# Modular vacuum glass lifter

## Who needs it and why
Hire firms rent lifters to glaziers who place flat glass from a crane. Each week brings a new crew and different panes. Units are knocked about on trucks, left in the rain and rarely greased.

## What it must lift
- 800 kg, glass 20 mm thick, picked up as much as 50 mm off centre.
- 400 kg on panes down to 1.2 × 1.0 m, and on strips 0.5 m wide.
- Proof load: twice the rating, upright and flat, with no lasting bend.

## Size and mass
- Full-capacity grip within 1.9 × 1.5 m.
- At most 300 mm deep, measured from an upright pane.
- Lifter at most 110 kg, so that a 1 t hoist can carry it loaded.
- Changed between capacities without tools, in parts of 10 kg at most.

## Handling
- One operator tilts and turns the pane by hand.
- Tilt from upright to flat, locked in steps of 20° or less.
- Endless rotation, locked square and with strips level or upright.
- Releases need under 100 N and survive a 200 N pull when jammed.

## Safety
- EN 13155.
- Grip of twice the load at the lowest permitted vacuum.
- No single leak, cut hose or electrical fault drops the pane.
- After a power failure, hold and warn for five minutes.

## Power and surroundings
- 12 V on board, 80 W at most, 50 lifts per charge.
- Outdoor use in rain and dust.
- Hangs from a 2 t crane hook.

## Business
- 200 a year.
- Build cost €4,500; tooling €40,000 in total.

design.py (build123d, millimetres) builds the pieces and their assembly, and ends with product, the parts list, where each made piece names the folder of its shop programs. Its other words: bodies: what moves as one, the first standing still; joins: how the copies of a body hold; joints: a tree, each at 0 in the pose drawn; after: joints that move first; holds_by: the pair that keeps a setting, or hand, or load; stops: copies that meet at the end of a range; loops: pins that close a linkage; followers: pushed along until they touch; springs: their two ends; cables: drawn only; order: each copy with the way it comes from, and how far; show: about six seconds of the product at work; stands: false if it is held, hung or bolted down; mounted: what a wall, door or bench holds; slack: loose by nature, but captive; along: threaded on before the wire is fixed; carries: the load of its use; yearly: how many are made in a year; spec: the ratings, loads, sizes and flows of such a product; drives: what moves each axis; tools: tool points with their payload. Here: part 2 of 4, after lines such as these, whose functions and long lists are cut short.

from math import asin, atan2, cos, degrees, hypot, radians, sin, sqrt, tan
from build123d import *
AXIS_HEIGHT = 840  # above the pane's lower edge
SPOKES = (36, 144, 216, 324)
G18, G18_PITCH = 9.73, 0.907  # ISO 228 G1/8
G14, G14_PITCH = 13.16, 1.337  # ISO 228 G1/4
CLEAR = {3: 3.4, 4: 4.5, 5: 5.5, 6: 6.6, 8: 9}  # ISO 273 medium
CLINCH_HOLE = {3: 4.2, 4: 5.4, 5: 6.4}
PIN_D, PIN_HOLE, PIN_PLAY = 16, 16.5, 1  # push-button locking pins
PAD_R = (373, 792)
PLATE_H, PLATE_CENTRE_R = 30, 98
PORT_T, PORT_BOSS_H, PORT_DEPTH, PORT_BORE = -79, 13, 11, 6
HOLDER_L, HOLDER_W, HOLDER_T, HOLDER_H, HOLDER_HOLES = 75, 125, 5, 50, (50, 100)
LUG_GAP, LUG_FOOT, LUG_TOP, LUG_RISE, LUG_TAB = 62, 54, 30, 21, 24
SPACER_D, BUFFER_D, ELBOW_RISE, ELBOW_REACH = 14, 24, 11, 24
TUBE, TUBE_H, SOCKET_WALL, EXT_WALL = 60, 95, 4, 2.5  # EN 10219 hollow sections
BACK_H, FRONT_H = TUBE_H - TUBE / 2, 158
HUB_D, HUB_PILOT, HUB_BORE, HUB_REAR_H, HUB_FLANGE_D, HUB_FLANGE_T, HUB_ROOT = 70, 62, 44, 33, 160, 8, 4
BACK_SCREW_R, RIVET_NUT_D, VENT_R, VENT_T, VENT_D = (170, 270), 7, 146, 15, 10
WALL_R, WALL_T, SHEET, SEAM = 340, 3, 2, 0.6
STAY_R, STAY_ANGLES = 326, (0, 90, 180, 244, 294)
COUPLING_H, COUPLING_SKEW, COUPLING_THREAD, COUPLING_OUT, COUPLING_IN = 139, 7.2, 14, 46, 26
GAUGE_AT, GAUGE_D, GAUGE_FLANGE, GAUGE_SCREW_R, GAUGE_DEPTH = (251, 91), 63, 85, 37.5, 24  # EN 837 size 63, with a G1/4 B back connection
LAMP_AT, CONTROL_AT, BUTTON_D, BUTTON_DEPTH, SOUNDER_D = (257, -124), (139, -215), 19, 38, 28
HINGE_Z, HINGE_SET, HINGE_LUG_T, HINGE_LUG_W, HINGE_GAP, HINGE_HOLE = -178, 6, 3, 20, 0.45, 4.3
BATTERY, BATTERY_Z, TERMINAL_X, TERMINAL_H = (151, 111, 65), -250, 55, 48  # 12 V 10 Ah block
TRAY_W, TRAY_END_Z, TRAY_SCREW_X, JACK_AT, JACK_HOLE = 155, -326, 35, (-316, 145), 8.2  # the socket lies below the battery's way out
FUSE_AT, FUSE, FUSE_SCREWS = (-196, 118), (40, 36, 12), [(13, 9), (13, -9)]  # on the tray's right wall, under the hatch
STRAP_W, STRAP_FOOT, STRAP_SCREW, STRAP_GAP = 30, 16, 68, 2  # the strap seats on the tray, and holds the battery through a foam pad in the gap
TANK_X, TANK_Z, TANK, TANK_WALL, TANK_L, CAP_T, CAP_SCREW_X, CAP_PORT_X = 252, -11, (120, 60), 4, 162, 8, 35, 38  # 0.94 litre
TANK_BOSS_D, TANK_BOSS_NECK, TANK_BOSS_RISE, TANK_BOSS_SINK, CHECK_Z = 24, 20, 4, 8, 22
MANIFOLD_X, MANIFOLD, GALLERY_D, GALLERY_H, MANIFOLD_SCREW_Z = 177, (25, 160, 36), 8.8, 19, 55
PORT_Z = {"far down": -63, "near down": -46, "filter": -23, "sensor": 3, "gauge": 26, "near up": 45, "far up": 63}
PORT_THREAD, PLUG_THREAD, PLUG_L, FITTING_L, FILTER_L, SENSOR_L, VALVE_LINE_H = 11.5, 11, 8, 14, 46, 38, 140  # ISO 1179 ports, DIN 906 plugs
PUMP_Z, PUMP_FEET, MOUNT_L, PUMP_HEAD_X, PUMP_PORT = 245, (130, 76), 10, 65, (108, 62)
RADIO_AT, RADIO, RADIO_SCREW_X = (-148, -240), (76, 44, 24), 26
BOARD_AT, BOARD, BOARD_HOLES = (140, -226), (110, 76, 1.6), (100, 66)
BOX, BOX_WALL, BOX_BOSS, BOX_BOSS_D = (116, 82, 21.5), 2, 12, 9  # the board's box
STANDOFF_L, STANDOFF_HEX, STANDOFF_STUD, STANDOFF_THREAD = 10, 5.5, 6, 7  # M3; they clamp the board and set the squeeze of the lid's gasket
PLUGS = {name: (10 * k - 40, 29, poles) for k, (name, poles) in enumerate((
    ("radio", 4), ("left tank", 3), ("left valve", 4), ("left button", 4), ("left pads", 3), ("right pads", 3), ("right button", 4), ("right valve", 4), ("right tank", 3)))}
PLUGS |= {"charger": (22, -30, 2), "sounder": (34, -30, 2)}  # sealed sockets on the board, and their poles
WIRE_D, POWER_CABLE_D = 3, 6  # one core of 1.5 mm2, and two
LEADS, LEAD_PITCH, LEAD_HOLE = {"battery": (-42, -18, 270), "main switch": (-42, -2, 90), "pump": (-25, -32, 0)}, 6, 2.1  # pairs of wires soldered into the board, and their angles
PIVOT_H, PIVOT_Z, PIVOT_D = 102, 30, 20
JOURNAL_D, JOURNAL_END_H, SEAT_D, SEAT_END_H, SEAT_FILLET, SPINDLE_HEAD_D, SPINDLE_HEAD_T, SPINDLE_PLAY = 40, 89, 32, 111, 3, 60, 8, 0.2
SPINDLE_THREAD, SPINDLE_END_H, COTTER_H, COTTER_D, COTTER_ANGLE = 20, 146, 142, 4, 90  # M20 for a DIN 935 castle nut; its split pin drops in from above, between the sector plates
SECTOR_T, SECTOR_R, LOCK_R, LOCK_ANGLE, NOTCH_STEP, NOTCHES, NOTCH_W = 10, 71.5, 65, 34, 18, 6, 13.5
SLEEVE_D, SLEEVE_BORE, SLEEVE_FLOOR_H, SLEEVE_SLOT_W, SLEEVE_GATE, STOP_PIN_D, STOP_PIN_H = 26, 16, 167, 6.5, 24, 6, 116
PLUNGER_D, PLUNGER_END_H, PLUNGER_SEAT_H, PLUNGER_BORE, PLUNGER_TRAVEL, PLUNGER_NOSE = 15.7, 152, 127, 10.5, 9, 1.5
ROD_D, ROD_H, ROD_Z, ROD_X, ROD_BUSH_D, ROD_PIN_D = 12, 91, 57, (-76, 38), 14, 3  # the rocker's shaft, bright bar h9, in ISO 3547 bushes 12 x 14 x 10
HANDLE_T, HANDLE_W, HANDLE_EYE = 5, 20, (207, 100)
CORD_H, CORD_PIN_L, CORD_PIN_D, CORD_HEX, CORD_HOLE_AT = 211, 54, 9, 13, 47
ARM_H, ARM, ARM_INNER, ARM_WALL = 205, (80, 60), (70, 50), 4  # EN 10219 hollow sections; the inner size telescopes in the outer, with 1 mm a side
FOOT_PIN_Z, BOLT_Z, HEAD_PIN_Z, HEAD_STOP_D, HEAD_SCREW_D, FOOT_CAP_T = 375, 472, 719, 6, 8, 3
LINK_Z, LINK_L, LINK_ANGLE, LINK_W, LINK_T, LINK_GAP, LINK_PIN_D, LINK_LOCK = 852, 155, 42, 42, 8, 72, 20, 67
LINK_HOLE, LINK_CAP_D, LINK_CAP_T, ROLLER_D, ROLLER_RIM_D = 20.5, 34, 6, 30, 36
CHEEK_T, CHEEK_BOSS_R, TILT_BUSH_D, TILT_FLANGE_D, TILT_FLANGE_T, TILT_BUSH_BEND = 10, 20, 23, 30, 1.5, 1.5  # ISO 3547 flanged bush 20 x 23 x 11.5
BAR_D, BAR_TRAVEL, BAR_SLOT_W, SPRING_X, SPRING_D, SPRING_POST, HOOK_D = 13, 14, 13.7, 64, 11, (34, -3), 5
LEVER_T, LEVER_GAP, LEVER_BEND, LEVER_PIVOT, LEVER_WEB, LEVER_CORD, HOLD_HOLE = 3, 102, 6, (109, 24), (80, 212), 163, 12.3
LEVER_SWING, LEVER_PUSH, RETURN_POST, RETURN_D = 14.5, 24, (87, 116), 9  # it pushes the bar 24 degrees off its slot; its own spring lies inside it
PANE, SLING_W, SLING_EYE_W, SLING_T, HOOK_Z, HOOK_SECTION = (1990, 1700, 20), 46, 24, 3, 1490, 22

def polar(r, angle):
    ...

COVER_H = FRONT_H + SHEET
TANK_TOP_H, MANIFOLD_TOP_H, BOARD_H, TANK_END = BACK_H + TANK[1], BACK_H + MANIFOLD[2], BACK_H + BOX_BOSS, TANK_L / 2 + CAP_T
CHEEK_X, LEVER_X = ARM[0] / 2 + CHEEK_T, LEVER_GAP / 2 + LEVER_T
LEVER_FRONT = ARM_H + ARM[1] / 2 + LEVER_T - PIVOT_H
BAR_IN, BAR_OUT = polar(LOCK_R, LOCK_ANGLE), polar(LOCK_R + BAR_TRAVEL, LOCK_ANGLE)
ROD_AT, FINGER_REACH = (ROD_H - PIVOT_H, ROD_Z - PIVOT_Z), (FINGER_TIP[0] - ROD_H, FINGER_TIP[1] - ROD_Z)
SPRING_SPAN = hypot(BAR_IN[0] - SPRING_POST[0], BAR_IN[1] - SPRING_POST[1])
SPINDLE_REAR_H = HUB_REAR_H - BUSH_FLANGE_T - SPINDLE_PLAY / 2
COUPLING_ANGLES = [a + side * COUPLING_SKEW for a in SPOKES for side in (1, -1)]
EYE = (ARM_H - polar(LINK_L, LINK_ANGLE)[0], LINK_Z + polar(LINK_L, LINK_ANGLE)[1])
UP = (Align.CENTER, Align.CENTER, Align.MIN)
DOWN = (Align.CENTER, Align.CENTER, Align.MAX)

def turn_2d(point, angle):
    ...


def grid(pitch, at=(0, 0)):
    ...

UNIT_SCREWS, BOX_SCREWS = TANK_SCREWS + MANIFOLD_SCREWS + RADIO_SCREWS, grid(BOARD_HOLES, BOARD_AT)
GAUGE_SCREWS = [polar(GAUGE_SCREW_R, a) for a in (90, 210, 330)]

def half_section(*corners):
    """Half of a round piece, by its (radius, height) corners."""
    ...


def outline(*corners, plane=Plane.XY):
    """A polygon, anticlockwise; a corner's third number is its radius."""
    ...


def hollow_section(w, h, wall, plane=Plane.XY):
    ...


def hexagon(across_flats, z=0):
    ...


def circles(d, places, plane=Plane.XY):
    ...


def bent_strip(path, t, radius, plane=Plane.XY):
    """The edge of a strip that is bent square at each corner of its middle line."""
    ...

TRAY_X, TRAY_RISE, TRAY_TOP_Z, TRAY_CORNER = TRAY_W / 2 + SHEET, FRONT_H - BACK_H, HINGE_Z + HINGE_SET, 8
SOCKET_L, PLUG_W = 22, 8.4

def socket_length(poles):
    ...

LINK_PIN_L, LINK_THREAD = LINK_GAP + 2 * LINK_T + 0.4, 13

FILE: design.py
def make_cheek():
    with BuildPart() as cheek:
        with BuildSketch():
            add(outline(polar(CHEEK_BOSS_R, -73), (76, 3), (128, 11, 4), (128, 104, 8), (81, 104, 4), (81, 95, 8), polar(CHEEK_BOSS_R, 130)))
            Circle(CHEEK_BOSS_R)
            with Locations(polar(LOCK_R + BAR_TRAVEL / 2, LOCK_ANGLE)):
                SlotOverall(BAR_D + BAR_TRAVEL, BAR_SLOT_W, rotation=LOCK_ANGLE, mode=Mode.SUBTRACT)
            with Locations(LEVER_PIVOT, SPRING_POST):
                Circle(6 / 2, mode=Mode.SUBTRACT)
        extrude(amount=CHEEK_T)
        with Locations(Pos(0, 0, CHEEK_T), Rot(180, 0, 0)):  # either face can take the bush's flange
            CounterSinkHole(TILT_BUSH_D / 2, TILT_BUSH_D / 2 + TILT_BUSH_BEND, CHEEK_T, counter_sink_angle=90)
    return cheek.part


def lever_side(front):
    """One side of the release lever, as far forward as front. The lower edge of its window is a cam that lifts the lock bar."""
    lifted = Vector(LEVER_PIVOT) + (Vector(BAR_OUT) - Vector(LEVER_PIVOT)).rotate(Axis.Z, LEVER_SWING)
    slack = Vector(polar(1.5, LOCK_ANGLE + 90))
    with BuildSketch() as window:
        with BuildLine():
            TangentArc(BAR_IN, lifted, tangent=polar(1, LOCK_ANGLE + LEVER_PUSH - 90))
            Polyline(lifted, BAR_OUT, Vector(BAR_OUT) + slack, Vector(BAR_IN) + slack, BAR_IN)
        make_face()
        offset(amount=BAR_D / 2 + 0.08)
    with BuildSketch() as side:
        add(outline((38, 21, 8), (76, 12), (125, 12, 4), (125, LEVER_WEB[0]), (front, LEVER_WEB[0]), (front, LEVER_WEB[1]), (81, LEVER_WEB[1], 20), (81, 95, 15), (38, 58, 8)))
        add(window.sketch, mode=Mode.SUBTRACT)
        with Locations(LEVER_PIVOT):
            Circle(8.3 / 2, mode=Mode.SUBTRACT)
    return side.sketch


LEVER_STUD, STUD_HOLE = (CORD_H - PIVOT_H, LEVER_CORD), 5.2
HOLD_AT = (LEVER_STUD[0] - 6.5, LEVER_CORD)  # with the lever pulled, the hold-open pin drops in front of the foot tube


def make_release_lever():
    front, side = LEVER_FRONT - LEVER_T / 2, LEVER_X - LEVER_T / 2
    with BuildPart() as lever:
        extrude(bent_strip([(0, side), (front, side), (front, -side), (0, -side)], LEVER_T, LEVER_BEND, Plane.XZ), LEVER_WEB[1], dir=(0, 1, 0))
        extrude(lever_side(LEVER_FRONT + 1), LEVER_X + 1, both=True, mode=Mode.INTERSECT)
        extrude(circles(STUD_HOLE, [LEVER_STUD]), LEVER_X, mode=Mode.SUBTRACT)
        extrude(circles(HOLD_HOLE, [HOLD_AT]), -LEVER_X, mode=Mode.SUBTRACT)
    return lever.part


BAR_CLIP_X, BAR_SHOULDER_X, BAR_END_X, HOOK_GROOVE, HOOK_NECK_D = LEVER_X + 0.6, SPRING_X - 6, SPRING_X + 5, 2, HOOK_D + 2
CLIP_GROOVE = (9, 1.15)  # DIN 6799 9


def make_lock_bar():  # grooved for its clips and the springs' hooks
    r, neck, hook, clip, shoulder = BAR_D / 2, HOOK_NECK_D / 2, HOOK_D / 2, CLIP_GROOVE[0] / 2, BAR_CLIP_X + CLIP_GROOVE[1]
    half = [(r, BAR_CLIP_X), (clip, BAR_CLIP_X), (clip, shoulder), (r, shoulder), (r, BAR_SHOULDER_X), (neck, BAR_SHOULDER_X), (neck, SPRING_X - HOOK_GROOVE / 2), (hook, SPRING_X - HOOK_GROOVE / 2),
            (hook, SPRING_X + HOOK_GROOVE / 2), (neck, SPRING_X + HOOK_GROOVE / 2), (neck, BAR_END_X - 0.5), (neck - 0.5, BAR_END_X), (0, BAR_END_X)]
    with BuildPart() as bar:
        revolve(half_section(*[(x, -z) for x, z in reversed(half)], *half), Axis.Z)
    return bar.part


POST_STUD, POST_HEX, POST_HEX_L, POST_RELIEF = 8, 10, 5, (4.6, 2)


def make_spring_post():
    neck, hook, groove, end = HOOK_NECK_D / 2, HOOK_D / 2, SPRING_X - CHEEK_X, BAR_END_X - CHEEK_X
    with BuildPart() as post:
        revolve(half_section((0, -POST_STUD), (2.4, -POST_STUD), (3, 0.6 - POST_STUD), (3, -POST_RELIEF[1]), (POST_RELIEF[0] / 2, -POST_RELIEF[1]), (POST_RELIEF[0] / 2, 0), (neck, 0),
                             (neck, groove - HOOK_GROOVE / 2), (hook, groove - HOOK_GROOVE / 2), (hook, groove + HOOK_GROOVE / 2), (neck, groove + HOOK_GROOVE / 2), (neck, end - 0.5), (neck - 0.5, end), (0, end)), Axis.Z)
        extrude(hexagon(POST_HEX), POST_HEX_L)
    return post.part


CORD_THREAD, CORD_HEX_L, CORD_EYE_D, CORD_EYE_L, CORD_HOLE = 10, 13, 12, 14, 6.5
CORD_MOUTH = 9  # both mouths of the eye are countersunk and tumbled, so that the cord doesn't chafe


def cord_pin_profile():
    r, eye, start = CORD_PIN_D / 2, CORD_EYE_D / 2, CORD_PIN_L - CORD_EYE_L
    return [(r, CORD_HEX_L), (r, start - 5), (eye, start), (eye, CORD_PIN_L - 1.5), (eye - 1.5, CORD_PIN_L)]


def make_cord_pin():
    with BuildPart() as pin:
        extrude(hexagon(CORD_HEX), CORD_HEX_L)
        revolve(half_section((0, CORD_HEX_L), *cord_pin_profile(), (0, CORD_PIN_L)), Axis.Z)
        Cylinder(5 / 2, CORD_THREAD, align=UP, mode=Mode.SUBTRACT)
        with Locations(*[Pos(0, side * CORD_EYE_D / 2, CORD_HOLE_AT) * Rot(-90 * side, 0, 0) for side in (1, -1)]):
            CounterSinkHole(CORD_HOLE / 2, CORD_MOUTH / 2, CORD_EYE_D, counter_sink_angle=90)
    return pin.part


def make_sleeve(outer, bore, length):
    """Coil springs, spring pins, washers, buffers, spacers and plain bushes."""
    with BuildPart() as sleeve:
        Cylinder(outer / 2, length, align=UP)
        Hole(bore / 2)
    return sleeve.part


LOCK_SPRING_L, PLUNGER_SPRING_L, PLUNGER_SPRING_D = SPRING_SPAN - HOOK_D - 2, SLEEVE_FLOOR_H - PLUNGER_SEAT_H, 10
LOCK_WIRE, SPRING_WIRE, RETURN_X, RETURN_HOOK = 1.5, 1, (ARM[0] + LEVER_GAP) / 4, 5.5
RETURN_SPAN = Vector(LEVER_STUD) - Vector(RETURN_POST)
RETURN_L, RETURN_ANGLE = RETURN_SPAN.length - 2 * RETURN_HOOK, degrees(atan2(RETURN_SPAN.Y, RETURN_SPAN.X))


def make_lock_spring():
    return make_sleeve(SPRING_D, SPRING_D - 2 * LOCK_WIRE, LOCK_SPRING_L)


def make_lever_spring():
    return make_sleeve(RETURN_D, RETURN_D - 2 * SPRING_WIRE, RETURN_L)


def make_plunger_spring():
    return make_sleeve(PLUNGER_SPRING_D, PLUNGER_SPRING_D - 2 * SPRING_WIRE, PLUNGER_SPRING_L)


# ---- Standard parts

def shank(d, length):
    return [(0, -length), (d / 2 - 0.6, -length), (d / 2, 0.6 - length), (d / 2, 0)]


def make_button_screw(d, length):
    across, high, key = {3: (5.7, 1.65, 2), 4: (7.6, 2.2, 2.5), 5: (9.5, 2.75, 3), 8: (14, 4.4, 5)}[d]
    with BuildPart() as screw:
        with BuildSketch(Plane.XZ):
            with BuildLine():
                Polyline((0.2 * across, high), (0, high), *shank(d, length), (across / 2, 0), (across / 2, 0.15 * high))
                RadiusArc((across / 2, 0.15 * high), (0.2 * across, high), -0.55 * across)
            make_face()
        revolve(axis=Axis.Z)
        extrude(hexagon(key, high), -0.55 * high, mode=Mode.SUBTRACT)
    return screw.part


def make_flanged_screw():  # ISO 7380-2 M8 x 40
    with BuildPart() as screw:
        add(make_button_screw(8, 40))
        Cylinder(17.8 / 2, 1.5, align=UP)
    return screw.part


def make_countersunk_screw(d, length):
    with BuildPart() as screw:
        revolve(half_section(*shank(d, length)[:3], (d / 2, -0.62 * d), (1.12 * d, 0), (0, 0)), Axis.Z)
        extrude(hexagon(d - 2), -0.4 * d, mode=Mode.SUBTRACT)
    return screw.part


def make_shoulder_screw(shoulder, length, d, thread, head, high, key):
    with BuildPart() as screw:
        revolve(half_section(*shank(d, length + thread)[:3], (d / 2, -length), (shoulder / 2, -length), (shoulder / 2, 0), (head / 2, 0), (head / 2, high - 0.8), (head / 2 - 0.8, high), (0, high)), Axis.Z)
        extrude(hexagon(key, high), -0.6 * high, mode=Mode.SUBTRACT)
    return screw.part


def make_fit_bolt(shoulder, length, d, thread, flats, high):
    with BuildPart() as bolt:
        revolve(half_section(*shank(d, length + thread)[:3], (d / 2, -length), (shoulder / 2, -length), (shoulder / 2, 0), (0, 0)), Axis.Z)
        extrude(hexagon(flats), high)
    return bolt.part


def make_set_screw(d, length, key):
    with BuildPart() as screw:
        revolve(half_section(*shank(d, length), (0, 0)), Axis.Z)
        extrude(hexagon(key), -length / 2, mode=Mode.SUBTRACT)
    return screw.part


def make_nut(d, flats, high, collar=0):
    with BuildPart() as nut:
        extrude(hexagon(flats), high)
        if collar:
            Cylinder(0.44 * flats, high + collar, align=UP)
        Hole(d / 2)
    return nut.part


CROWN_R, COTTER_SHANK, COTTER_EYE, COTTER_WRAP = 14, 3.7, 7.4, 35  # DIN 935 M20; ISO 1234 4 x 36


def make_castle_nut():
    with BuildPart() as nut:
        extrude(hexagon(30), 15.5)
        Cylinder(CROWN_R, 22, align=UP)
        Hole(SPINDLE_THREAD / 2)
        with Locations((0, 0, 15.5)):
            for a in (30, 90, 150):
                Box(32, 4.5, 7, rotation=(0, 0, a), align=UP, mode=Mode.SUBTRACT)
    return nut.part


def make_cotter_pin():  # it slides in by hand, and its legs are then bent round the nut's crown, clear of the lock bar; their half-round wire is drawn flat
    leg = COTTER_SHANK / 2
    with BuildPart() as pin:
        with BuildSketch():
            Circle(CROWN_R + leg)
            Circle(CROWN_R, mode=Mode.SUBTRACT)
            Polygon((0, 0), polar(2 * CROWN_R, 180 - COTTER_WRAP), polar(2 * CROWN_R, 180 + COTTER_WRAP), align=None, mode=Mode.INTERSECT)
            with Locations((CROWN_R + 3, 0)):
                Circle(COTTER_EYE / 2)
                Circle(COTTER_EYE / 2 - leg, mode=Mode.SUBTRACT)
        extrude(amount=1.5, both=True)
        extrude(circles(COTTER_SHANK, [(0, 0)], Plane.YZ), CROWN_R + 1, both=True)
    return pin.part


def make_clinch_nut(d):
    body = {4: 7.9, 5: 8.7}[d] / 2
    with BuildPart() as nut:
        revolve(half_section((d / 2, -0.9), (CLINCH_HOLE[d] / 2, -0.9), (CLINCH_HOLE[d] / 2, 0), (body, 0), (body, 2), (d / 2, 2)), Axis.Z)
    return nut.part


def make_rivet_nut():  # M5 with a flush head; the bulge that setting raises behind the wall is left off
    with BuildPart() as nut:
        Cylinder(RIVET_NUT_D / 2, 12, align=UP)
        Cylinder(5.4 / 2, 4, align=UP, mode=Mode.SUBTRACT)
        Hole(5 / 2)
    return nut.part


def make_clip(groove, outer, t, mouth):
    with BuildPart() as clip:
        Cylinder(outer / 2, t, align=UP)
        Hole(groove / 2)
        with Locations((outer / 2, 0)):
            Box(outer, mouth, t, align=UP, mode=Mode.SUBTRACT)
    return clip.part


def make_flanged_bush(bore, outer, length, flange, t, bend):
    with BuildPart() as bush:
        revolve(outline((bore / 2, t, 1.5 * t), (bore / 2, -length), (outer / 2 - 0.5, -length), (outer / 2, 0.5 - length), (outer / 2, 0, bend), (flange / 2, 0), (flange / 2, t), plane=Plane.XZ), Axis.Z)
    return bush.part


def make_v_ring():  # V-60A at its free size: stretched over the spindle's head, its lip pressed on the hub
    r, lip = SPINDLE_HEAD_D / 2 - 1, HUB_REAR_H - SPINDLE_REAR_H + 1
    with BuildPart() as ring:
        revolve(half_section((r, -5), (r + 5, -5), (r + 5, -1), (r + 2.5, -0.5), (r + 5.4, lip), (r + 4, lip), (r, 0)), Axis.Z)
    return ring.part


def make_tube_plug():
    with BuildPart() as plug:
        with BuildSketch():
            RectangleRounded(*ARM_INNER, ARM_WALL + 1)
        extrude(amount=3)
        extrude(hollow_section(ARM_INNER[0] - 2 * ARM_WALL, ARM_INNER[1] - 2 * ARM_WALL, 2), -10)
    return plug.part


# ---- Bought units

PAD_PIN_GRIP, FOOT_PIN_GRIP, EYE_PIN_GRIP = (stack + PIN_PLAY for stack in (LUG_GAP + 2 * HOLDER_T, ARM[0], LINK_GAP + 2 * LINK_T))
KNOB_L, KNOB_STEM, SHANK_R, BALL_D, BALL_R, BALL_SET = 36, 14, PIN_D / 2 - 0.04, 5.5, 6.5, 2.2
KNOB_SEAT, KNOB_GROOVE, KNOB_GROOVE_D = (6, KNOB_L - 8), (12, 20), 11  # the bought pin comes with its knob moulded on the stem and into its groove


def pin_stem():
    r, groove = KNOB_STEM / 2, KNOB_GROOVE_D / 2
    return [(r, KNOB_SEAT[0]), (r, KNOB_GROOVE[0]), (groove, KNOB_GROOVE[0]), (groove, KNOB_GROOVE[1]), (r, KNOB_GROOVE[1]), (r, KNOB_SEAT[1])]


def make_lock_pin(grip, tip):
    r = SHANK_R
    with BuildPart() as pin:
        revolve(half_section((0, -grip - tip), (r - 1.5, -grip - tip), (r, 1.5 - grip - tip), (r, 0), (11, 0), (11, KNOB_SEAT[0]), *pin_stem(), (0, KNOB_SEAT[1])), Axis.Z)
    return pin.part


def make_pin_ball():  # two lock behind the last wall, and fall back into the shank while the button is pressed; the bought pin's inside is undrawn
    with BuildPart() as ball:
        with Locations((BALL_R, 0, 0)):
            Sphere(BALL_D / 2)
        Cylinder(SHANK_R, 2 * BALL_D, mode=Mode.SUBTRACT)
    return ball.part


def make_pin_knob():
    bore = (KNOB_STEM - 0.09) / 2
    with BuildPart() as knob:
        revolve(half_section((11, KNOB_SEAT[0]), (11, KNOB_SEAT[1]), (20, KNOB_L - 5), (21, KNOB_L - 2.5), (20, KNOB_L), (bore, KNOB_L), (bore, KNOB_SEAT[1]), *pin_stem()[::-1]), Axis.Z)
    return knob.part


def make_pin_button():
    with BuildPart() as button:
        with Locations((0, 0, KNOB_SEAT[1])):
            Cylinder(KNOB_STEM / 2, 17, align=UP)
        fillet(button.edges().sort_by(Axis.Z)[-1], 1.5)
    return button.part


def make_hold_plunger():
    with BuildPart() as body:
        revolve(half_section((0, -13), (4, -13), (4, -11), (6, -11), (6, 32), (0, 32)), Axis.Z)
    return body.part


def make_hold_latch():
    with BuildPart() as latch:
        with Locations((0, 0, 32)):
            Cylinder(7, 22, align=UP)
        extrude(circles(10, [(0, 47)], Plane.YZ), 26)
    return latch.part


def make_elbow():
    with BuildPart() as elbow:
        Cylinder(G18 / 2, 7, align=DOWN)
        extrude(hexagon(13), 5)
        Cylinder(6, ELBOW_RISE + 6, align=UP)
        extrude(circles(11, [(0, ELBOW_RISE)], Plane.YZ), -ELBOW_REACH)
        with Locations((0, 0, ELBOW_RISE + 3)):
            Cylinder(3, ELBOW_RISE + 10, align=DOWN, mode=Mode.SUBTRACT)
        extrude(circles(6, [(0, ELBOW_RISE)], Plane.YZ), -ELBOW_REACH, mode=Mode.SUBTRACT)
    return elbow.part


def make_screen():
    with BuildPart() as screen:
        Cylinder(PORT_BORE / 2 - 0.03, 1.5, align=UP)
        Cylinder(PORT_BORE / 2 + 2, 0.5, align=DOWN)
        with GridLocations(1.5, 1.5, 3, 3):
            Hole(0.6)
    return screen.part


def make_coupling():
    with BuildPart() as coupling:
        revolve(half_section((0, -COUPLING_IN), (6, -COUPLING_IN), (6, -14), (COUPLING_THREAD / 2, -14), (COUPLING_THREAD / 2, 0), (7.5, 0), (7.5, 12), (9, 13), (9, 29), (8, 30), (5.5, 30), (5.5, 34), (7, 34), (7, COUPLING_OUT), (0, COUPLING_OUT)), Axis.Z)
        extrude(hexagon(17), 8)
        Hole(3)
    return coupling.part


def make_fitting(bore):
    with BuildPart() as fitting:
        revolve(half_section((0, -6), (G18 / 2, -6), (G18 / 2, 0), (bore / 2 + 3, 0), (bore / 2 + 3, FITTING_L), (0, FITTING_L)), Axis.Z)
        extrude(hexagon(13), 5)
        Hole(bore / 2)
    return fitting.part


def make_filter():
    with BuildPart() as unit:
        revolve(half_section((0, -6), (G18 / 2, -6), (G18 / 2, 0), (9, 0), (9, 4), (13, 6), (13, FILTER_L - 2), (11, FILTER_L), (0, FILTER_L)), Axis.Z)
        extrude(circles(12, [(0, VALVE_LINE_H - MANIFOLD_TOP_H)], Plane.YZ), 21)
        with Locations((0, 0, -6)):
            Cylinder(3, FILTER_L + 2, align=UP, mode=Mode.SUBTRACT)
        extrude(circles(6, [(0, VALVE_LINE_H - MANIFOLD_TOP_H)], Plane.YZ), 21, mode=Mode.SUBTRACT)
    return unit.part


SENSOR_OUTLET = (14, SENSOR_L - 4)


def make_vacuum_sensor():  # with its angled plug, which goes on last
    with BuildPart() as sensor:
        revolve(half_section((0, -6), (G18 / 2, -6), (G18 / 2, 0), (8, 0), (8, 8), (11, 8), (11, SENSOR_L - 12), (5, SENSOR_L - 10), (5, SENSOR_L), (0, SENSOR_L)), Axis.Z)
        extrude(hexagon(19), 8)
        extrude(circles(7, [(0, SENSOR_OUTLET[1])], Plane.YZ), SENSOR_OUTLET[0])
    return sensor.part


BOSS_TOP_H = TANK_TOP_H + TANK_BOSS_RISE
CHECK_RISE, CHECK_REACH, CHECK_ANGLE = 9, 26, 50


def make_valve():  # a hollow screw holds it on the tank, so that its body needn't turn
    line = VALVE_LINE_H - BOSS_TOP_H
    with BuildPart() as valve:
        Box(30, 30, 2 * line, align=UP)
        with Locations((38, 0, line + 2)):
            Box(46, 28, 24)
        extrude(circles(12, [(0, line)], Plane.YZ), -25)
        Hole(G14 / 2 + 0.05)
        extrude(circles(6, [(0, line)], Plane.YZ), -25, mode=Mode.SUBTRACT)
    return valve.part


def make_valve_screw():
    line = VALVE_LINE_H - BOSS_TOP_H
    with BuildPart() as screw:
        extrude(hexagon(19, 2 * line), 5)
        with Locations((0, 0, -9)):
            Cylinder(G14 / 2, 2 * line + 9, align=UP)
            Cylinder(3.5, line + 13, align=UP, mode=Mode.SUBTRACT)
        extrude(circles(6, [(0, line)], Plane.YZ), G14, both=True, mode=Mode.SUBTRACT)
    return screw.part


def make_check_valve():  # its outlet swivels on its stud
    with BuildPart() as valve:
        Cylinder(G14 / 2, 9, align=DOWN)
        extrude(hexagon(17), 17)
        extrude(circles(13, [(0, CHECK_RISE)], Plane.YZ), CHECK_REACH)
        with Locations((0, 0, -9)):
            Cylinder(3.5, CHECK_RISE + 13, align=UP, mode=Mode.SUBTRACT)
        extrude(circles(6, [(0, CHECK_RISE)], Plane.YZ), CHECK_REACH, mode=Mode.SUBTRACT)
    return valve.part


PUMP_AXIS, PUMP_MOTOR_D = 30, 56


def make_pump():  # a motor between two crankcases with diaphragm heads
    with BuildPart() as pump:
        extrude(circles(PUMP_MOTOR_D, [(0, PUMP_AXIS)], Plane.YZ), PUMP_HEAD_X + 26, both=True)
        with Locations((PUMP_HEAD_X, 0), (-PUMP_HEAD_X, 0)):
            Box(20, PUMP_FEET[1] + 14, 8, align=UP)
            Box(46, 58, 52, align=UP)
        with BuildSketch(Plane.XY.offset(52)):
            with Locations((PUMP_HEAD_X, 0), (-PUMP_HEAD_X, 0)):
                RectangleRounded(64, 64, 12)
        extrude(amount=16)
        extrude(circles(40, [(PUMP_HEAD_X, 0), (-PUMP_HEAD_X, 0)], Plane.XY.offset(68)), 4)
        extrude(circles(7, [p for side in (1, -1) for p in grid((46, 46), (side * PUMP_HEAD_X, 0))], Plane.XY.offset(68)), 3)
        for side in (1, -1):
            extrude(circles(10, [(0, PUMP_PORT[1])], Plane.YZ.offset(side * PUMP_HEAD_X)), side * (PUMP_PORT[0] - PUMP_HEAD_X))
        with Locations(*grid(PUMP_FEET)):
            Hole(4 / 2)
    return pump.part


def make_pump_mount():
    with BuildPart() as mount:
        revolve(half_section((2, 0), (7.5, 0), (7.5, MOUNT_L), (2, MOUNT_L), (2, MOUNT_L + 7), (0, MOUNT_L + 7), (0, 6), (2, 6)), Axis.Z)
    return mount.part


def make_battery():
    with BuildPart() as battery:
        Box(*BATTERY, align=UP)
        fillet(battery.edges(), 3)
        with Locations(*[(side * TERMINAL_X, BATTERY[1] / 2 + 3, TERMINAL_H) for side in (1, -1)]):
            Box(6.3, 6, 4)
    return battery.part


def make_battery_pad():  # 3 mm of foam on each wall and under the strap, squeezed to 2, takes up the tolerances
    with BuildPart() as pad:
        Box(3, 80, STRAP_W, align=(Align.MAX, Align.CENTER, Align.MIN))
    return pad.part


def make_radio():
    with BuildPart() as radio:
        Box(*RADIO, align=UP)
        fillet(radio.edges().filter_by(Axis.Z), 4)
        with Locations((RADIO_SCREW_X, 0), (-RADIO_SCREW_X, 0)):
            Cylinder(4 / 2, 10, align=UP, mode=Mode.SUBTRACT)
    return radio.part


def make_jack():
    with BuildPart() as jack:
        revolve(half_section((0, -13), (3.25, -13), (3.25, -8), (4, -8), (4, 0), (5, 0), (5, 2), (2.8, 2), (2.8, -7), (0, -7)), Axis.Z)
    return jack.part


def make_fuse_holder():  # x runs up the tray's wall, y toward the hatch, where its cap comes off
    with BuildPart() as holder:
        Box(*FUSE, align=UP)
        fillet(holder.edges().filter_by(Axis.Z), 3)
        with Locations(*FUSE_SCREWS):
            Hole(CLEAR[4] / 2)
    return holder.part


def make_board_box():  # the board lies on four bosses, whose brass inserts take standoffs from the front and screws from behind
    with BuildPart() as box:
        Box(*BOX, align=UP)
        with Locations((0, 0, BOX_WALL)):
            Box(BOX[0] - 2 * BOX_WALL, BOX[1] - 2 * BOX_WALL, BOX[2], align=UP, mode=Mode.SUBTRACT)
        with Locations(*grid(BOARD_HOLES)):
            Cylinder(BOX_BOSS_D / 2, BOX_BOSS, align=UP)
            Hole(3 / 2)
    return box.part


def make_standoff():
    with BuildPart() as standoff:
        extrude(hexagon(STANDOFF_HEX), STANDOFF_L)
        revolve(half_section(*shank(3, STANDOFF_STUD), (0, 0)), Axis.Z)
        with Locations((0, 0, STANDOFF_L)):
            Hole(3 / 2, STANDOFF_THREAD)
    return standoff.part


def make_board_socket(poles):  # with its keyed, sealed plug in it
    with BuildPart() as socket:
        Box(PLUG_W, socket_length(poles), SOCKET_L / 2, align=UP)
        Box(PLUG_W - 2, socket_length(poles) - 1, SOCKET_L, align=UP)
    return socket.part


GAUGE_FLANGE_T, GAUGE_SQUARE, GAUGE_THREAD, GAUGE_REACH, DIAL_D, DIAL_Z = 2, 8, 13, 16, 58, 3
GAUGE_ELBOW_SET, GAUGE_ELBOW_LINE = GAUGE_DEPTH + GAUGE_SQUARE + 2, 21


def make_gauge_case():
    r, square = GAUGE_D / 2, -GAUGE_DEPTH - GAUGE_SQUARE
    with BuildPart() as case:
        revolve(half_section((0, square - GAUGE_THREAD), (G14 / 2, square - GAUGE_THREAD), (G14 / 2, -GAUGE_DEPTH), (r, -GAUGE_DEPTH), (r, 0), (GAUGE_FLANGE / 2, 0), (GAUGE_FLANGE / 2, GAUGE_FLANGE_T),
                             (r + 1.5, GAUGE_FLANGE_T), (r, 6), (DIAL_D / 2, 6), (DIAL_D / 2, DIAL_Z - 1), (0, DIAL_Z - 1)), Axis.Z)
        with Locations((0, 0, square)):
            Box(14, 14, GAUGE_SQUARE, align=UP)
        with Locations(*GAUGE_SCREWS):
            Hole(CLEAR[3] / 2)
    return case.part


def make_gauge_elbow():  # its mouth is z = 0
    with BuildPart() as elbow:
        extrude(hexagon(17), -14)
        Cylinder(5, GAUGE_ELBOW_LINE + 5, align=DOWN)
        extrude(circles(9, [(0, -GAUGE_ELBOW_LINE)], Plane.YZ), GAUGE_REACH)
        Cylinder(G14 / 2, 12, align=DOWN, mode=Mode.SUBTRACT)
        Cylinder(1.5, GAUGE_ELBOW_LINE + 2, align=DOWN, mode=Mode.SUBTRACT)
        extrude(circles(3, [(0, -GAUGE_ELBOW_LINE)], Plane.YZ), GAUGE_REACH, mode=Mode.SUBTRACT)
    return elbow.part


def make_gauge_dial():
    with BuildPart() as dial:
        with Locations((0, 0, DIAL_Z)):
            Cylinder(DIAL_D / 2, 1, align=DOWN)
            with PolarLocations(24, 11, -45, 270, endpoint=True):
                Box(5, 0.8, 0.6, mode=Mode.SUBTRACT)
        Hole(1.5)
    return dial.part


def make_gauge_needle():
    with BuildPart() as needle:
        with BuildSketch(Plane.XY.offset(DIAL_Z)):
            Polygon((-10, -2), (23, -0.4), (23, 0.4), (-10, 2), align=None, rotation=140)
            Circle(3.5)
        extrude(amount=1)
        with Locations((0, 0, DIAL_Z)):
            Cylinder(1.5, 1, align=DOWN)
    return needle.part


def make_button_body():
    r = BUTTON_D / 2
    with BuildPart() as body:
        revolve(half_section((0, -BUTTON_DEPTH), (r - 1.5, -BUTTON_DEPTH), (r - 1.5, -14), (r, -14), (r, 0), (12.5, 0), (12.5, 1), (11, 2), (r, 2), (r, 1), (0, 1)), Axis.Z)
    return body.part


def make_button_lens():
    with BuildPart() as lens:
        revolve(half_section((0, 1), (BUTTON_D / 2, 1), (BUTTON_D / 2, 2), (BUTTON_D / 2 - 1, 3), (0, 3)), Axis.Z)
    return lens.part


SOUNDER_DEPTH = 22

def make_sounder():
    with BuildPart() as sounder:
        revolve(half_section((0, -SOUNDER_DEPTH), (SOUNDER_D / 2, -SOUNDER_DEPTH), (SOUNDER_D / 2, 0), (16.5, 0), (16.5, 4), (15.5, 5), (1.5, 5), (1.5, 0), (0, 0)), Axis.Z)
        with Locations((0, 0, 5)), PolarLocations(7, 8):
            Hole(1, 2)
    return sounder.part


def make_pane():
    with BuildPart() as pane:
        Box(*PANE, align=DOWN)
    return pane.part


def make_sling():  # an endless webbing loop; it hangs without a twist
    span = HOOK_Z - EYE[1]
    with BuildPart() as sling:
        with BuildSketch():
            for extra, mode in ((SLING_T, Mode.ADD), (0, Mode.SUBTRACT)):
                low, waist, high = ROLLER_D / 2 + extra, 2 + extra, HOOK_SECTION / 2 + extra
                strand = [(low, 0), (low, 15), (waist, 95), (waist, span - 130), (high, span - 70), (high, span)]
                with BuildLine():
                    ThreePointArc((-low, 0), (0, -low), (low, 0))
                    Polyline(*strand)
                    ThreePointArc((high, span), (0, span + high), (-high, span))
                    Polyline(*[(-x, y) for x, y in strand])
                make_face(mode=mode)
        extrude(amount=SLING_W / 2, both=True)
        for side in (1, -1):
            extrude(outline((span - 45, side * SLING_W / 2), (span, side * SLING_EYE_W / 2), (span + 30, side * SLING_EYE_W / 2), (span + 30, side * SLING_W / 2), plane=Plane.YZ), ROLLER_D, both=True, mode=Mode.SUBTRACT)
    return sling.part


CLEVIS_Z, CHAIN_WIRE, CHAIN_PITCH, HOOK_TIP, HOOK_BACK, HOOK_POINT = 122, 8, 24, -SLING_EYE_W / 2 - 14, SLING_EYE_W / 2 + 36, (24, 54)


def make_hook():  # the middle of its bowl is the origin
    with BuildPart() as hook:
        with BuildLine(Plane.XZ) as path:
            FilletPolyline((HOOK_TIP, HOOK_POINT[0]), (HOOK_TIP, 0), (HOOK_BACK, 0), (1, CLEVIS_Z - 16), radius=14)
        sweep(circles(HOOK_SECTION, [(HOOK_TIP, 0)], Plane.XY.offset(HOOK_POINT[0])), path.line)
        with Locations((HOOK_TIP, 0, HOOK_POINT[0])):
            Cone(HOOK_SECTION / 2, 4, HOOK_POINT[1] - HOOK_POINT[0], align=UP)
        extrude(outline((-14, CLEVIS_Z - 22, 5), (14, CLEVIS_Z - 22, 5), (14, CLEVIS_Z + 14, 12), (-14, CLEVIS_Z + 14, 12), plane=Plane.XZ), 15, both=True)
        with Locations((0, 0, CLEVIS_Z + 8)):
            Box(30, CHAIN_WIRE + 2, 44, mode=Mode.SUBTRACT)
        extrude(circles(CHAIN_WIRE + 1, [(0, CLEVIS_Z)], Plane.XZ), 15, both=True, mode=Mode.SUBTRACT)
    return hook.part


def make_hook_latch():  # a stiff flap, drawn shut; its pin and torsion spring belong to the bought hook and are undrawn
    top, foot = (-10.5, CLEVIS_Z - 22), (HOOK_TIP + 5, HOOK_POINT[1] - 3)
    with BuildPart() as latch:
        extrude(outline(top, foot, (foot[0] + 0.8, foot[1]), (top[0] + 0.8, top[1]), plane=Plane.XZ), 8, both=True)
    return latch.part


def make_chain():  # the end of the crane's chain, with the hook's pin
    side, half = 9.5, (CHAIN_PITCH + CHAIN_WIRE) / 2
    with BuildPart() as chain:
        extrude(circles(CHAIN_WIRE + 1, [(0, CLEVIS_Z)], Plane.XZ), 15, both=True)
        for k, plane in enumerate((Plane.XZ, Plane.YZ, Plane.XZ, Plane.YZ)):
            z = CLEVIS_Z + CHAIN_PITCH / 2 - 4 + k * (CHAIN_PITCH + 1)
            top, bottom = z + half - side, z - half + side
            with BuildLine(plane) as path:
                ThreePointArc((side, top), (0, z + half), (-side, top))
                Line((-side, top), (-side, bottom))
                ThreePointArc((-side, bottom), (0, z - half), (side, bottom))
                Line((side, bottom), (side, top))
            sweep(circles(CHAIN_WIRE, [(0, 0)], Plane(plane.from_local_coords((side, top)))), path.wire())
        split(bisect_by=Plane.XY.offset(z), keep=Keep.BOTTOM)
    return chain.part


# ---- Places

FACE = Pos(0, 0, AXIS_HEIGHT) * Rot(90, 0, 0)  # x to the right, y up, z toward the operator
TILT = Plane((0, -PIVOT_H, AXIS_HEIGHT + PIVOT_Z), x_dir=(0, -1, 0), z_dir=(-1, 0, 0)).location
LINKS = Plane((0, -ARM_H, AXIS_HEIGHT + LINK_Z), x_dir=(0, 1, 0), z_dir=(1, 0, 0)).location
LEANING = LINKS * Rot(0, 0, LINK_ANGLE)
FLIP = Rot(180, 0, 0)
RADIAL = Rot(0, 90, 0)


def face(x, z, h, angle=0):
    return FACE * Pos(x, z, h) * Rot(0, 0, angle)


def spoke(angle, r, h, across=0):
    return FACE * Rot(0, 0, angle) * Pos(r, across, h)


def on_arm(z, x=0):
    return Pos(x, -ARM_H, AXIS_HEIGHT + z)


def both_sides(frame, point, x):
    """Two places on one cross line, each with its z pointing outward."""
    return [frame * Pos(*point, x), frame * Pos(*point, -x) * FLIP]


PADS = [spoke(a, r, 0) * Rot(0, 0, turn) for a in SPOKES for r, turn in zip(PAD_R, (180, 0))]
PAD_STUDS = [pad * Pos(x, y, PLATE_H) for pad in PADS for x, y in grid(HOLDER_HOLES)]
PAD_PINS = [spoke(a, r, TUBE_H, -PAD_PIN_GRIP / 2) * Rot(90, 0, 0) for a in SPOKES for r in PAD_R]
FOOT_PIN, EYE_PIN = on_arm(FOOT_PIN_Z, FOOT_PIN_GRIP / 2) * RADIAL, LEANING * Pos(LINK_LOCK, 0, -EYE_PIN_GRIP / 2) * FLIP
LINK_ENDS = [place for along in (0, LINK_L) for place in both_sides(LEANING, (along, 0), LINK_PIN_L / 2)]
GAUGES = [face(side * GAUGE_AT[0], GAUGE_AT[1], COVER_H) for side in (1, -1)]
BUTTONS = [face(-LAMP_AT[0], LAMP_AT[1], COVER_H), face(*LAMP_AT, COVER_H), face(-CONTROL_AT[0], CONTROL_AT[1], COVER_H)]
HINGE = Plane((0, HINGE_SET - FRONT_H, AXIS_HEIGHT + HINGE_Z), x_dir=(0, 0, 1), z_dir=(1, 0, 0)).location
HOLD = TILT * Pos(*HOLD_AT, -LEVER_X) * FLIP
JACK = face(TRAY_X - SHEET, *JACK_AT) * Rot(0, -90, 0)
FUSE_HOLDER = FACE * Plane.YZ.offset(TRAY_X).location * Pos(*FUSE_AT)
ROCKER, HEAD_PIN = TILT * Pos(*ROD_AT), on_arm(HEAD_PIN_Z) * RADIAL
HOOK = Pos(0, -EYE[0], AXIS_HEIGHT + HOOK_Z)
SIDES = ((1, 0), (-1, 180))  # right and left circuit
HOSE_PORTS = ("far down", "near down", "near up", "far up")
DRAIN_PORTS, SENSOR_PORTS = ([face(side * (TANK_X + CAP_PORT_X), TANK_Z + end * TANK_END, BACK_H + TANK[1] / 2) * Rot(-90 * end, 0, 0) for side, _ in SIDES] for end in (1, -1))
SOCKETS = {poles: [face(BOARD_AT[0] + x, BOARD_AT[1] + y, BOARD_H + BOARD[2]) for x, y, n in PLUGS.values() if n == poles] for poles in (2, 3, 4)}


def pin_balls(places, grip):
    return [place * Pos(0, 0, -grip - BALL_SET) * Rot(0, 0, turn) for place in places for turn in (0, 180)]


def point(place, *offset):
    return list((place * Pos(*offset)).position) if offset else list(place.position)


def way(place, *direction):
    return [b - a for a, b in zip(point(place), point(place, *direction))]


def copies(name, *numbers):
    return [f"{name}-{n}" for n in numbers or (1,)]


def first(name, count):
    return copies(name, *range(1, count + 1))


# ---- Hoses and cables; corners are (x, z, depth) on the lifter's face

def run(d, finish, corners, frame=FACE, bend=10):
    """A hose or cable along its corners, each rounded as widely as its legs allow, up to bend diameters."""
    corners = [Vector(point(frame, *c)) for c in corners]
    legs = [b - a for a, b in zip(corners, corners[1:])]
    halves = [0, *(tan(radians(a.get_angle(b)) / 2) for a, b in zip(legs, legs[1:])), 0]
    room = [leg.length / max(halves[k] + halves[k + 1], 1e-6) for k, leg in enumerate(legs)]
    cuts = [0, *(min(bend * d, room[k], room[k + 1]) * halves[k + 1] for k in range(len(legs) - 1)), 0]
    through = []
    for k, leg in enumerate(legs):
        along = leg.normalized()
        ends = [corners[k] + along * cuts[k], corners[k + 1] - along * cuts[k + 1]]
        through += [["frame", list(p), list(along)] for p in (ends if (ends[1] - ends[0]).length > 1 else ends[-1:] if k else ends[:1])]
    return {"d": d, "finish": finish, "through": through}


def at(r, angle, h):
    return (*polar(r, angle), h)


def arc(r, start, end, h):
    steps = round(abs(end - start) / 22)
    return [at(r, start + (end - start) * k / steps, h) for k in range(steps + 1)]


def from_manifold(side, port, h):
    return [(side * MANIFOLD_X, PORT_Z[port], level) for level in (MANIFOLD_TOP_H + FITTING_L, h)]


def to_coupling(angle, r):
    return [at(r, angle, COUPLING_H), at(WALL_R - COUPLING_IN, angle, COUPLING_H)]


def from_board(name, h, z=0):
    """Up from a plug, or from the pads of a soldered lead."""
    (x, y), foot = (PLUGS | LEADS)[name][:2], BOARD_H + BOARD[2] + (SOCKET_L if name in PLUGS else 0)
    return [(BOARD_AT[0] + x, BOARD_AT[1] + y + z, level) for level in (foot, h)]


def mirrored(side, corners):
    return [(side * x, z, h) for x, z, h in corners]


HOSE_D, LINE_D, LOW_H, LOOM_H = 10, 8, 130, 147
HIGH_H, ELBOW_H, GAUGE_LINE_H, CHECK_H = COUPLING_H, PLATE_H + ELBOW_RISE, COVER_H - GAUGE_ELBOW_SET - GAUGE_ELBOW_LINE, BOSS_TOP_H + CHECK_RISE
PUMP_H, BUTTON_H = BACK_H + MOUNT_L, COVER_H - BUTTON_DEPTH
UR_IN, UR_OUT, UL_IN, UL_OUT, LL_IN, LL_OUT, LR_IN, LR_OUT = COUPLING_ANGLES
LINE_COLOUR = {1: "yellow plastic", -1: "blue plastic"}
PLUG_R = WALL_R + COUPLING_OUT

pad_hoses = [run(HOSE_D, "black rubber", corners, spoke(a, 0, 0)) for a in SPOKES for corners in (
    [at(PLUG_R, COUPLING_SKEW, HIGH_H), at(472, COUPLING_SKEW, HIGH_H), (468, -PORT_T, ELBOW_H), (PAD_R[0] + ELBOW_REACH, -PORT_T, ELBOW_H)],
    [at(PLUG_R, -COUPLING_SKEW, HIGH_H), at(408, -COUPLING_SKEW, HIGH_H), (475, -38, TUBE_H), (660, -38, TUBE_H), (735, PORT_T, ELBOW_H), (PAD_R[1] - ELBOW_REACH, PORT_T, ELBOW_H)])]

# Each circuit: pads, couplings, manifold with gauge and sensor, filter, 3/2 valve, tank with its own sensor, check valve, one head of the pump.
# It holds two opposite inner pads and two opposite outer ones. At -0.74 bar a pad pulls 8.8 kN, for its share of 1 kN.
vacuum_lines = [
    run(LINE_D, LINE_COLOUR[1], [*from_manifold(1, "near up", HIGH_H), *to_coupling(UR_OUT, 238)]),
    run(LINE_D, LINE_COLOUR[1], [*from_manifold(1, "near down", HIGH_H), *to_coupling(LR_IN, 238)]),
    run(LINE_D, LINE_COLOUR[1], [*from_manifold(1, "far up", HIGH_H), *arc(140, 50, 130, HIGH_H), *to_coupling(UL_IN, 150)]),
    run(LINE_D, LINE_COLOUR[1], [*from_manifold(1, "far down", HIGH_H), *arc(140, 310, 230, HIGH_H), *to_coupling(LL_OUT, 150)]),
    run(LINE_D, LINE_COLOUR[-1], [*from_manifold(-1, "near up", LOOM_H), at(222, 150, LOOM_H), *to_coupling(UL_OUT, 240)]),
    run(LINE_D, LINE_COLOUR[-1], [*from_manifold(-1, "near down", LOOM_H), at(222, 210, LOOM_H), *to_coupling(LL_IN, 240)]),
    run(LINE_D, LINE_COLOUR[-1], [*from_manifold(-1, "far up", LOOM_H), *arc(153, 132, 66, LOOM_H), *to_coupling(UR_IN, 170)]),
    run(LINE_D, LINE_COLOUR[-1], [*from_manifold(-1, "far down", LOOM_H), *arc(151, 228, 294, LOOM_H), *to_coupling(LR_OUT, 170)]),
    *[run(d, LINE_COLOUR[side], mirrored(side, corners)) for side in (1, -1) for d, corners in (
        (4, [*from_manifold(1, "gauge", 136), (220, PORT_Z["gauge"], 136), (222, 92, 133), (224, 96, 76), (262, 134, 76), (298, 126, 90), (298, GAUGE_AT[1], GAUGE_LINE_H), (GAUGE_AT[0] + GAUGE_REACH, GAUGE_AT[1], GAUGE_LINE_H)]),
        (LINE_D, [(MANIFOLD_X + 21, PORT_Z["filter"], VALVE_LINE_H), (TANK_X - 25, PORT_Z["filter"], VALVE_LINE_H)]),
        (LINE_D, [*[(TANK_X + polar(r, CHECK_ANGLE)[0], CHECK_Z + polar(r, CHECK_ANGLE)[1], CHECK_H) for r in (CHECK_REACH, 56)], (288, 112, LOW_H), (160, PUMP_Z - 55, LOW_H), (145, PUMP_Z, PUMP_H + PUMP_PORT[1]),
                  (PUMP_PORT[0], PUMP_Z, PUMP_H + PUMP_PORT[1])]))]]

# The cords are knotted above their pins: red, pulled toward the operator, frees the tilt; blue, pulled down or toward the operator, the rotation.
# The locks are drawn with the pane standing on its rack or held in balance, never under its whole moment.
pull_cords = [{"d": 6, "finish": finish, "through": [[body, point(top, 0, 20, 0), [0, 0, -1]], [body, point(top, 0, -10, 0), [0, 0, -1]], *[["arm", point(top, 14, drop, 0), [0, 0, -1]] for drop in (-90, -length)]]} for finish, body, top, length in (
    ("red fabric", "release lever", TILT * Pos(*LEVER_STUD, LEVER_X + CORD_HOLE_AT), 648),
    ("blue fabric", "rocker", TILT * Pos(HANDLE_EYE[0] - PIVOT_H, HANDLE_EYE[1] - PIVOT_Z, CORD_HOLE_AT - ROD_X[0]), 590))]

CROSS_H, FLOOR_H, SENSOR_H = 129, 104, MANIFOLD_TOP_H + SENSOR_OUTLET[1]
TANK_SENSOR = (TANK_X + CAP_PORT_X, TANK_Z - TANK_END - SENSOR_OUTLET[1])
TERMINAL_Z, TERMINAL_TOP_H, FUSE_X = BATTERY_Z + BATTERY[1] / 2 + 6, BACK_H + SHEET + TERMINAL_H, TRAY_X + FUSE[2] / 2

# The ends of each circuit's cables, from the lower socket on
CIRCUIT_CABLES = {
    "pads": [(208, -95, CROSS_H), (208, -20, CROSS_H + 1), (208, PORT_Z["sensor"], SENSOR_H), (MANIFOLD_X + SENSOR_OUTLET[0], PORT_Z["sensor"], SENSOR_H)],
    "button": [(218, -104, CROSS_H), (218, -52, CROSS_H), (275, -50, LOOM_H), (280, -88, LOOM_H), (234, -108, LOOM_H), (234, -110, FLOOR_H), (*LAMP_AT, FLOOR_H), (*LAMP_AT, BUTTON_H)],
    "valve": [(244, -108, CROSS_H), (TANK_X + 45, -85, CROSS_H), (TANK_X + 45, -55, VALVE_LINE_H), (TANK_X + 45, PORT_Z["filter"] - 14, VALVE_LINE_H)],
    "tank": [(255, -148, CROSS_H), (*TANK_SENSOR, CROSS_H), (*TANK_SENSOR, BACK_H + TANK[1] / 2 + SENSOR_OUTLET[0])]}


def round_to_left(plug, lane):
    """From the board, side by side under the ring's flange, to the left of the battery."""
    x, z, _ = from_board(plug, 0)[0]
    return [*from_board(plug, FLOOR_H + 12), (x, z + 45, FLOOR_H), *arc(138 + 5.5 * lane, 300, 246 + 3 * lane, FLOOR_H)]


def up_to_left_socket(lane):
    return [(*turn_2d((212 + 16 * lane, across), SPOKES[2]), h) for across, h in ((70 + 2 * lane, FLOOR_H + 10), (42, CROSS_H))]


# Rail 1: 12 V from the 10 Ah battery, through the 15 A blade fuse under the hatch and the 16 A main switch; 6.5 A at most.
#   Pump motor 5.5 A: resettable fuse F1 (7 A), transistor Q1, pump cable 2 x 1.5 mm2.
#   Charger 2 A, through a diode to the blade fuse, ahead of the main switch: charging cable.
#   Suction coils, 0.4 A each: left F2 and Q2, right F3 and Q4; valve cables 4 x 0.25 mm2.
# Rail 2: 12 V from rail 1 through F4 (2 A), for buttons, lamps (20 mA each: Q6, Q7) and the radio receiver (50 mA).
#   The release coils, 0.4 A each, have no voltage until the green and the red button are both held (or the receiver's two relays are shut):
#   their contacts lie in series. Each coil then needs its own transistor too, left Q3 and right Q5.
# Rail 3: 5 V, 45 mA, from rail 1 through F5 and the regulator, for the controller and four vacuum sensors (sensor cables).
# Rail 4: the back-up capacitor, 1.5 F; without rail 1 it runs controller and sounder for five minutes.
#   Sounder 20 mA: F6 or the capacitor, and Q8, which is on unless the controller holds it off; sounder cable.
# The controller is to stop the pump when both tanks are at -0.82 bar and start it at -0.77; with the valves on suction it warns
# if either circuit's pads are above -0.74 or rail 1 fails. It releases only if the red button follows the green one, and both stay held.
# It never drives suction and release coils together.
# The axes have no motors, brakes or encoders. The main switch stops the pump; the valves then stay as they are, and the pads hold.
# The leads that are soldered into the board end in push-on receptacles at battery, fuse holder, main switch and pump; these are undrawn
# Every lead and tube to a cover has a loop, so that the cover can be lifted and unplugged. Cable ties on the cover bridges are left off
loom = [
    run(WIRE_D, "red plastic", [(FUSE_X, FUSE_AT[0] + FUSE[0] / 2, FUSE_AT[1]), (FUSE_X, -160, FUSE_AT[1]), (TERMINAL_X, -160, TERMINAL_TOP_H), (TERMINAL_X, TERMINAL_Z, TERMINAL_TOP_H)]),
    run(WIRE_D, "red plastic", [*from_board("battery", 100, LEAD_PITCH / 2), (FUSE_X, -238, FUSE_AT[1]), (FUSE_X, FUSE_AT[0] - FUSE[0] / 2, FUSE_AT[1])]),
    run(WIRE_D, "black plastic", [*from_board("battery", FUSE_AT[1], -LEAD_PITCH / 2), (96, -190, FUSE_AT[1]), (96, -153, FUSE_AT[1]), (-TERMINAL_X, -153, TERMINAL_TOP_H), (-TERMINAL_X, TERMINAL_Z, TERMINAL_TOP_H)], bend=7),
    run(POWER_CABLE_D, "grey plastic", [*from_board("main switch", 110), (105, -203, 110), (105, -186, 106), (105, -140, 88), (-98, -140, 88), (-98, -285, 100), (-145, -280, 100), (-CONTROL_AT[0], CONTROL_AT[1], 100), (-CONTROL_AT[0], CONTROL_AT[1], BUTTON_H)]),
    run(POWER_CABLE_D, "grey plastic", [*from_board("pump", CROSS_H), (122, -190, CROSS_H), (198, -80, CROSS_H), (198, 75, CROSS_H), at(200, 52, CROSS_H), (0, 175, PUMP_H + PUMP_AXIS), (0, PUMP_Z - PUMP_MOTOR_D / 2, PUMP_H + PUMP_AXIS)], bend=6),
    run(4, "grey plastic", [*from_board("sounder", 150), (196, -224, 150), (192, -222, 114), (*CONTROL_AT, 114), (*CONTROL_AT, COVER_H - SOUNDER_DEPTH)]),
    run(4, "grey plastic", [*from_board("charger", JACK_AT[1]), (108, JACK_AT[0], JACK_AT[1]), (TRAY_X - SHEET + 13, *JACK_AT)]),
    run(4, "grey plastic", [*round_to_left("radio", 4), (-70, -163, 76), (RADIO_AT[0], -165, 76), (RADIO_AT[0], RADIO_AT[1] + RADIO[1] / 2, 76)]),
    *[run(4, "grey plastic", [*from_board(f"right {name}", CROSS_H), *end]) for name, end in CIRCUIT_CABLES.items()],
    *[run(4, "grey plastic", [*round_to_left(f"left {name}", lane), *up_to_left_socket(lane), *mirrored(-1, end)]) for lane, (name, end) in enumerate(CIRCUIT_CABLES.items())]]


# ---- Order of assembly

# Weldments are coated before bushes, nuts and screws go in. Pipe threads take thread sealant, and screws without a lock nut take thread locker.
FRONT, REAR, RIGHT, LEFT, ABOVE, BELOW = [0, -1, 0], [0, 1, 0], [1, 0, 0], [-1, 0, 0], [0, 0, 1], [0, 0, -1]


def put(names, side=None, travel=30):
    names = [names] if isinstance(names, str) else names
    return {"put": names, "from": side, "travel": travel} if side else {"put": names}


def group(name, steps, side, travel):
    return [{"group": name, "steps": steps}, put("@" + name, side, travel)]


def pair(name, start=1, sides=(LEFT, RIGHT), travel=30):
    return [put(f"{name}-{start + k}", side, travel) for k, side in enumerate(sides)]


def outward(angle, sense=1):
    return way(spoke(angle, 0, 0), sense, 0, 0)


def lock_pins(name, place, *numbers):
    """Each pin goes in with its button pressed, which lets its balls fall back."""
    return put([part for k in numbers for part in (f"{name}-{k}", f"{name} knob-{k}", f"{name} button-{k}", *copies(f"{name} ball", 2 * k - 1, 2 * k))], way(place, 0, 0, 1), 120)


def four(name, k):
    return copies(name, *range(4 * k - 3, 4 * k + 1))


frame_steps = [
    put("Centre ring-1"), put("Index disc-1", FRONT, 100),
    *[put(f"Socket-{k}", outward(a)) for k, a in enumerate(SPOKES, 1)],
    put("Ring flange-1", FRONT, 40), put(first("Cover bridge", 4), FRONT, 40), put(first("Rail boss", 4), FRONT), put(first("Rivet nut", 8), REAR),
    *group("hub", [put("Hub-1"), put("Hub bush-1", FRONT), put("Hub bush-2", REAR)], REAR, 40),
    put(first("Hub screw", 4), FRONT, 100)]

wall_steps = [
    put("Outer wall-1"), *[put(f"Wall stay-{k}", outward(a, -1)) for k, a in enumerate(STAY_ANGLES, 1)],
    *[{"put": [f"Stay nut-{k + more}"], "path": [[0, lift, 0], outward(a, -30)]} for more, lift in ((0, -5), (5, 5)) for k, a in enumerate(STAY_ANGLES, 1)],
    *[step for k, a in enumerate(COUPLING_ANGLES, 1) for step in (put(f"Coupling-{k}", outward(a), 40), put(f"Coupling nut-{k}", outward(a, -1)))]]


def circuit_steps(k):
    tank = [put(f"Tank tube-{k}"), *pair("Tank cap", 2 * k - 1, (ABOVE, BELOW)), put(copies("Tank boss", 2 * k - 1, 2 * k), FRONT), put(f"Drain plug-{k}", ABOVE), put(f"Vacuum sensor-{k + 2}", BELOW),
            put(f"Check valve-{k}", FRONT), put(f"Suction valve-{k}", FRONT), put(f"Valve screw-{k}", FRONT, 40)]
    manifold = [put(f"Manifold-{k}"), *pair("Gallery plug", 2 * k - 1, (ABOVE, BELOW)), put(f"Filter-{k}", FRONT), put(f"Vacuum sensor-{k}", FRONT), put([*four("Hose fitting", k), f"Gauge fitting-{k}"], FRONT, 60)]
    return [*group(f"tank {k}", tank, FRONT, 100), *group(f"manifold {k}", manifold, FRONT, 100)]


BOARD_SOCKETS = [name for poles, places in SOCKETS.items() for name in first(f"Board socket {poles}", len(places))]
board_steps = [
    put("Board box-1"), *group("board", [put("Control board-1"), put(BOARD_SOCKETS, FRONT)], FRONT, 30), put(first("Standoff", 4), FRONT),
    put("Box gasket-1", FRONT), put("Box lid-1", FRONT), put(first("Lid screw", 4), FRONT)]

back_steps = [
    put("Back plate-1"), *group("controller", board_steps, FRONT, 40), put(first("Box screw", 4), REAR),
    *circuit_steps(1), *circuit_steps(2), put("Radio receiver-1", FRONT, 40), put(first("Unit screw", len(UNIT_SCREWS)), REAR),
    *group("pump", [put("Vacuum pump-1"), put(first("Pump mount", 4), REAR)], FRONT, 100), put(first("Mount screw", 4), REAR)]

battery_steps = [
    put("Battery tray-1"), put(first("Tray nut", 4), FRONT), put(copies("Tray nut", 5, 6), REAR), put("Charging socket-1", LEFT), put("Socket nut-1", RIGHT),
    put("Fuse holder-1", RIGHT), put(first("Fuse screw", 2), RIGHT), put(first("Fuse nut", 2), LEFT, 15),
    put("Battery pad-1", LEFT), put("Battery pad-2", RIGHT), put("Battery-1", FRONT, 100),
    *group("strap", [put("Battery strap-1"), put("Battery pad-3", REAR, 80)], FRONT, 100), put(first("Strap screw", 2), FRONT, 100),
    *group("hatch", [put("Hatch-1"), put(first("Hatch lug", 2), REAR)], FRONT, 30),
    put(first("Hinge washer", 2), ABOVE), *pair("Hinge screw", 1, (RIGHT, LEFT)), *pair("Hinge nut", 1, (LEFT, RIGHT), 15)]


def side_cover_steps(k, button):
    screws = range(3 * k - 2, 3 * k + 1)
    return group(f"side cover {k}", [
        put(f"Side cover-{k}"), put([f"Gauge case-{k}", f"Gauge dial-{k}", f"Gauge needle-{k}"], FRONT, 60), put(copies("Gauge screw", *screws), FRONT), put(copies("Gauge nut", *screws), REAR, 50),
        put(f"Gauge elbow-{k}", REAR), put(button, FRONT, 60), put(f"Button nut-{3 - k}", REAR, 50)], FRONT, 70)


cover_steps = [
    put("Top cover-1", FRONT), *side_cover_steps(1, ["Release button-1", "Red lens-1"]), *side_cover_steps(2, ["Suction button-1", "Green lens-1"]),
    *group("bottom cover", [put("Bottom cover-1"), put(["Main switch-1", "Main switch cap-1"], FRONT, 60), put("Button nut-3", REAR, 50), put("Sounder-1", FRONT, 40), put("Sounder nut-1", REAR)], FRONT, 60),
    put(first("Cover screw", 21), FRONT),
    *group("handrail", [put("Handrail-1"), put(first("Rail post", 4), REAR)], FRONT, 60), put(first("Rail screw", 4), FRONT, 40)]
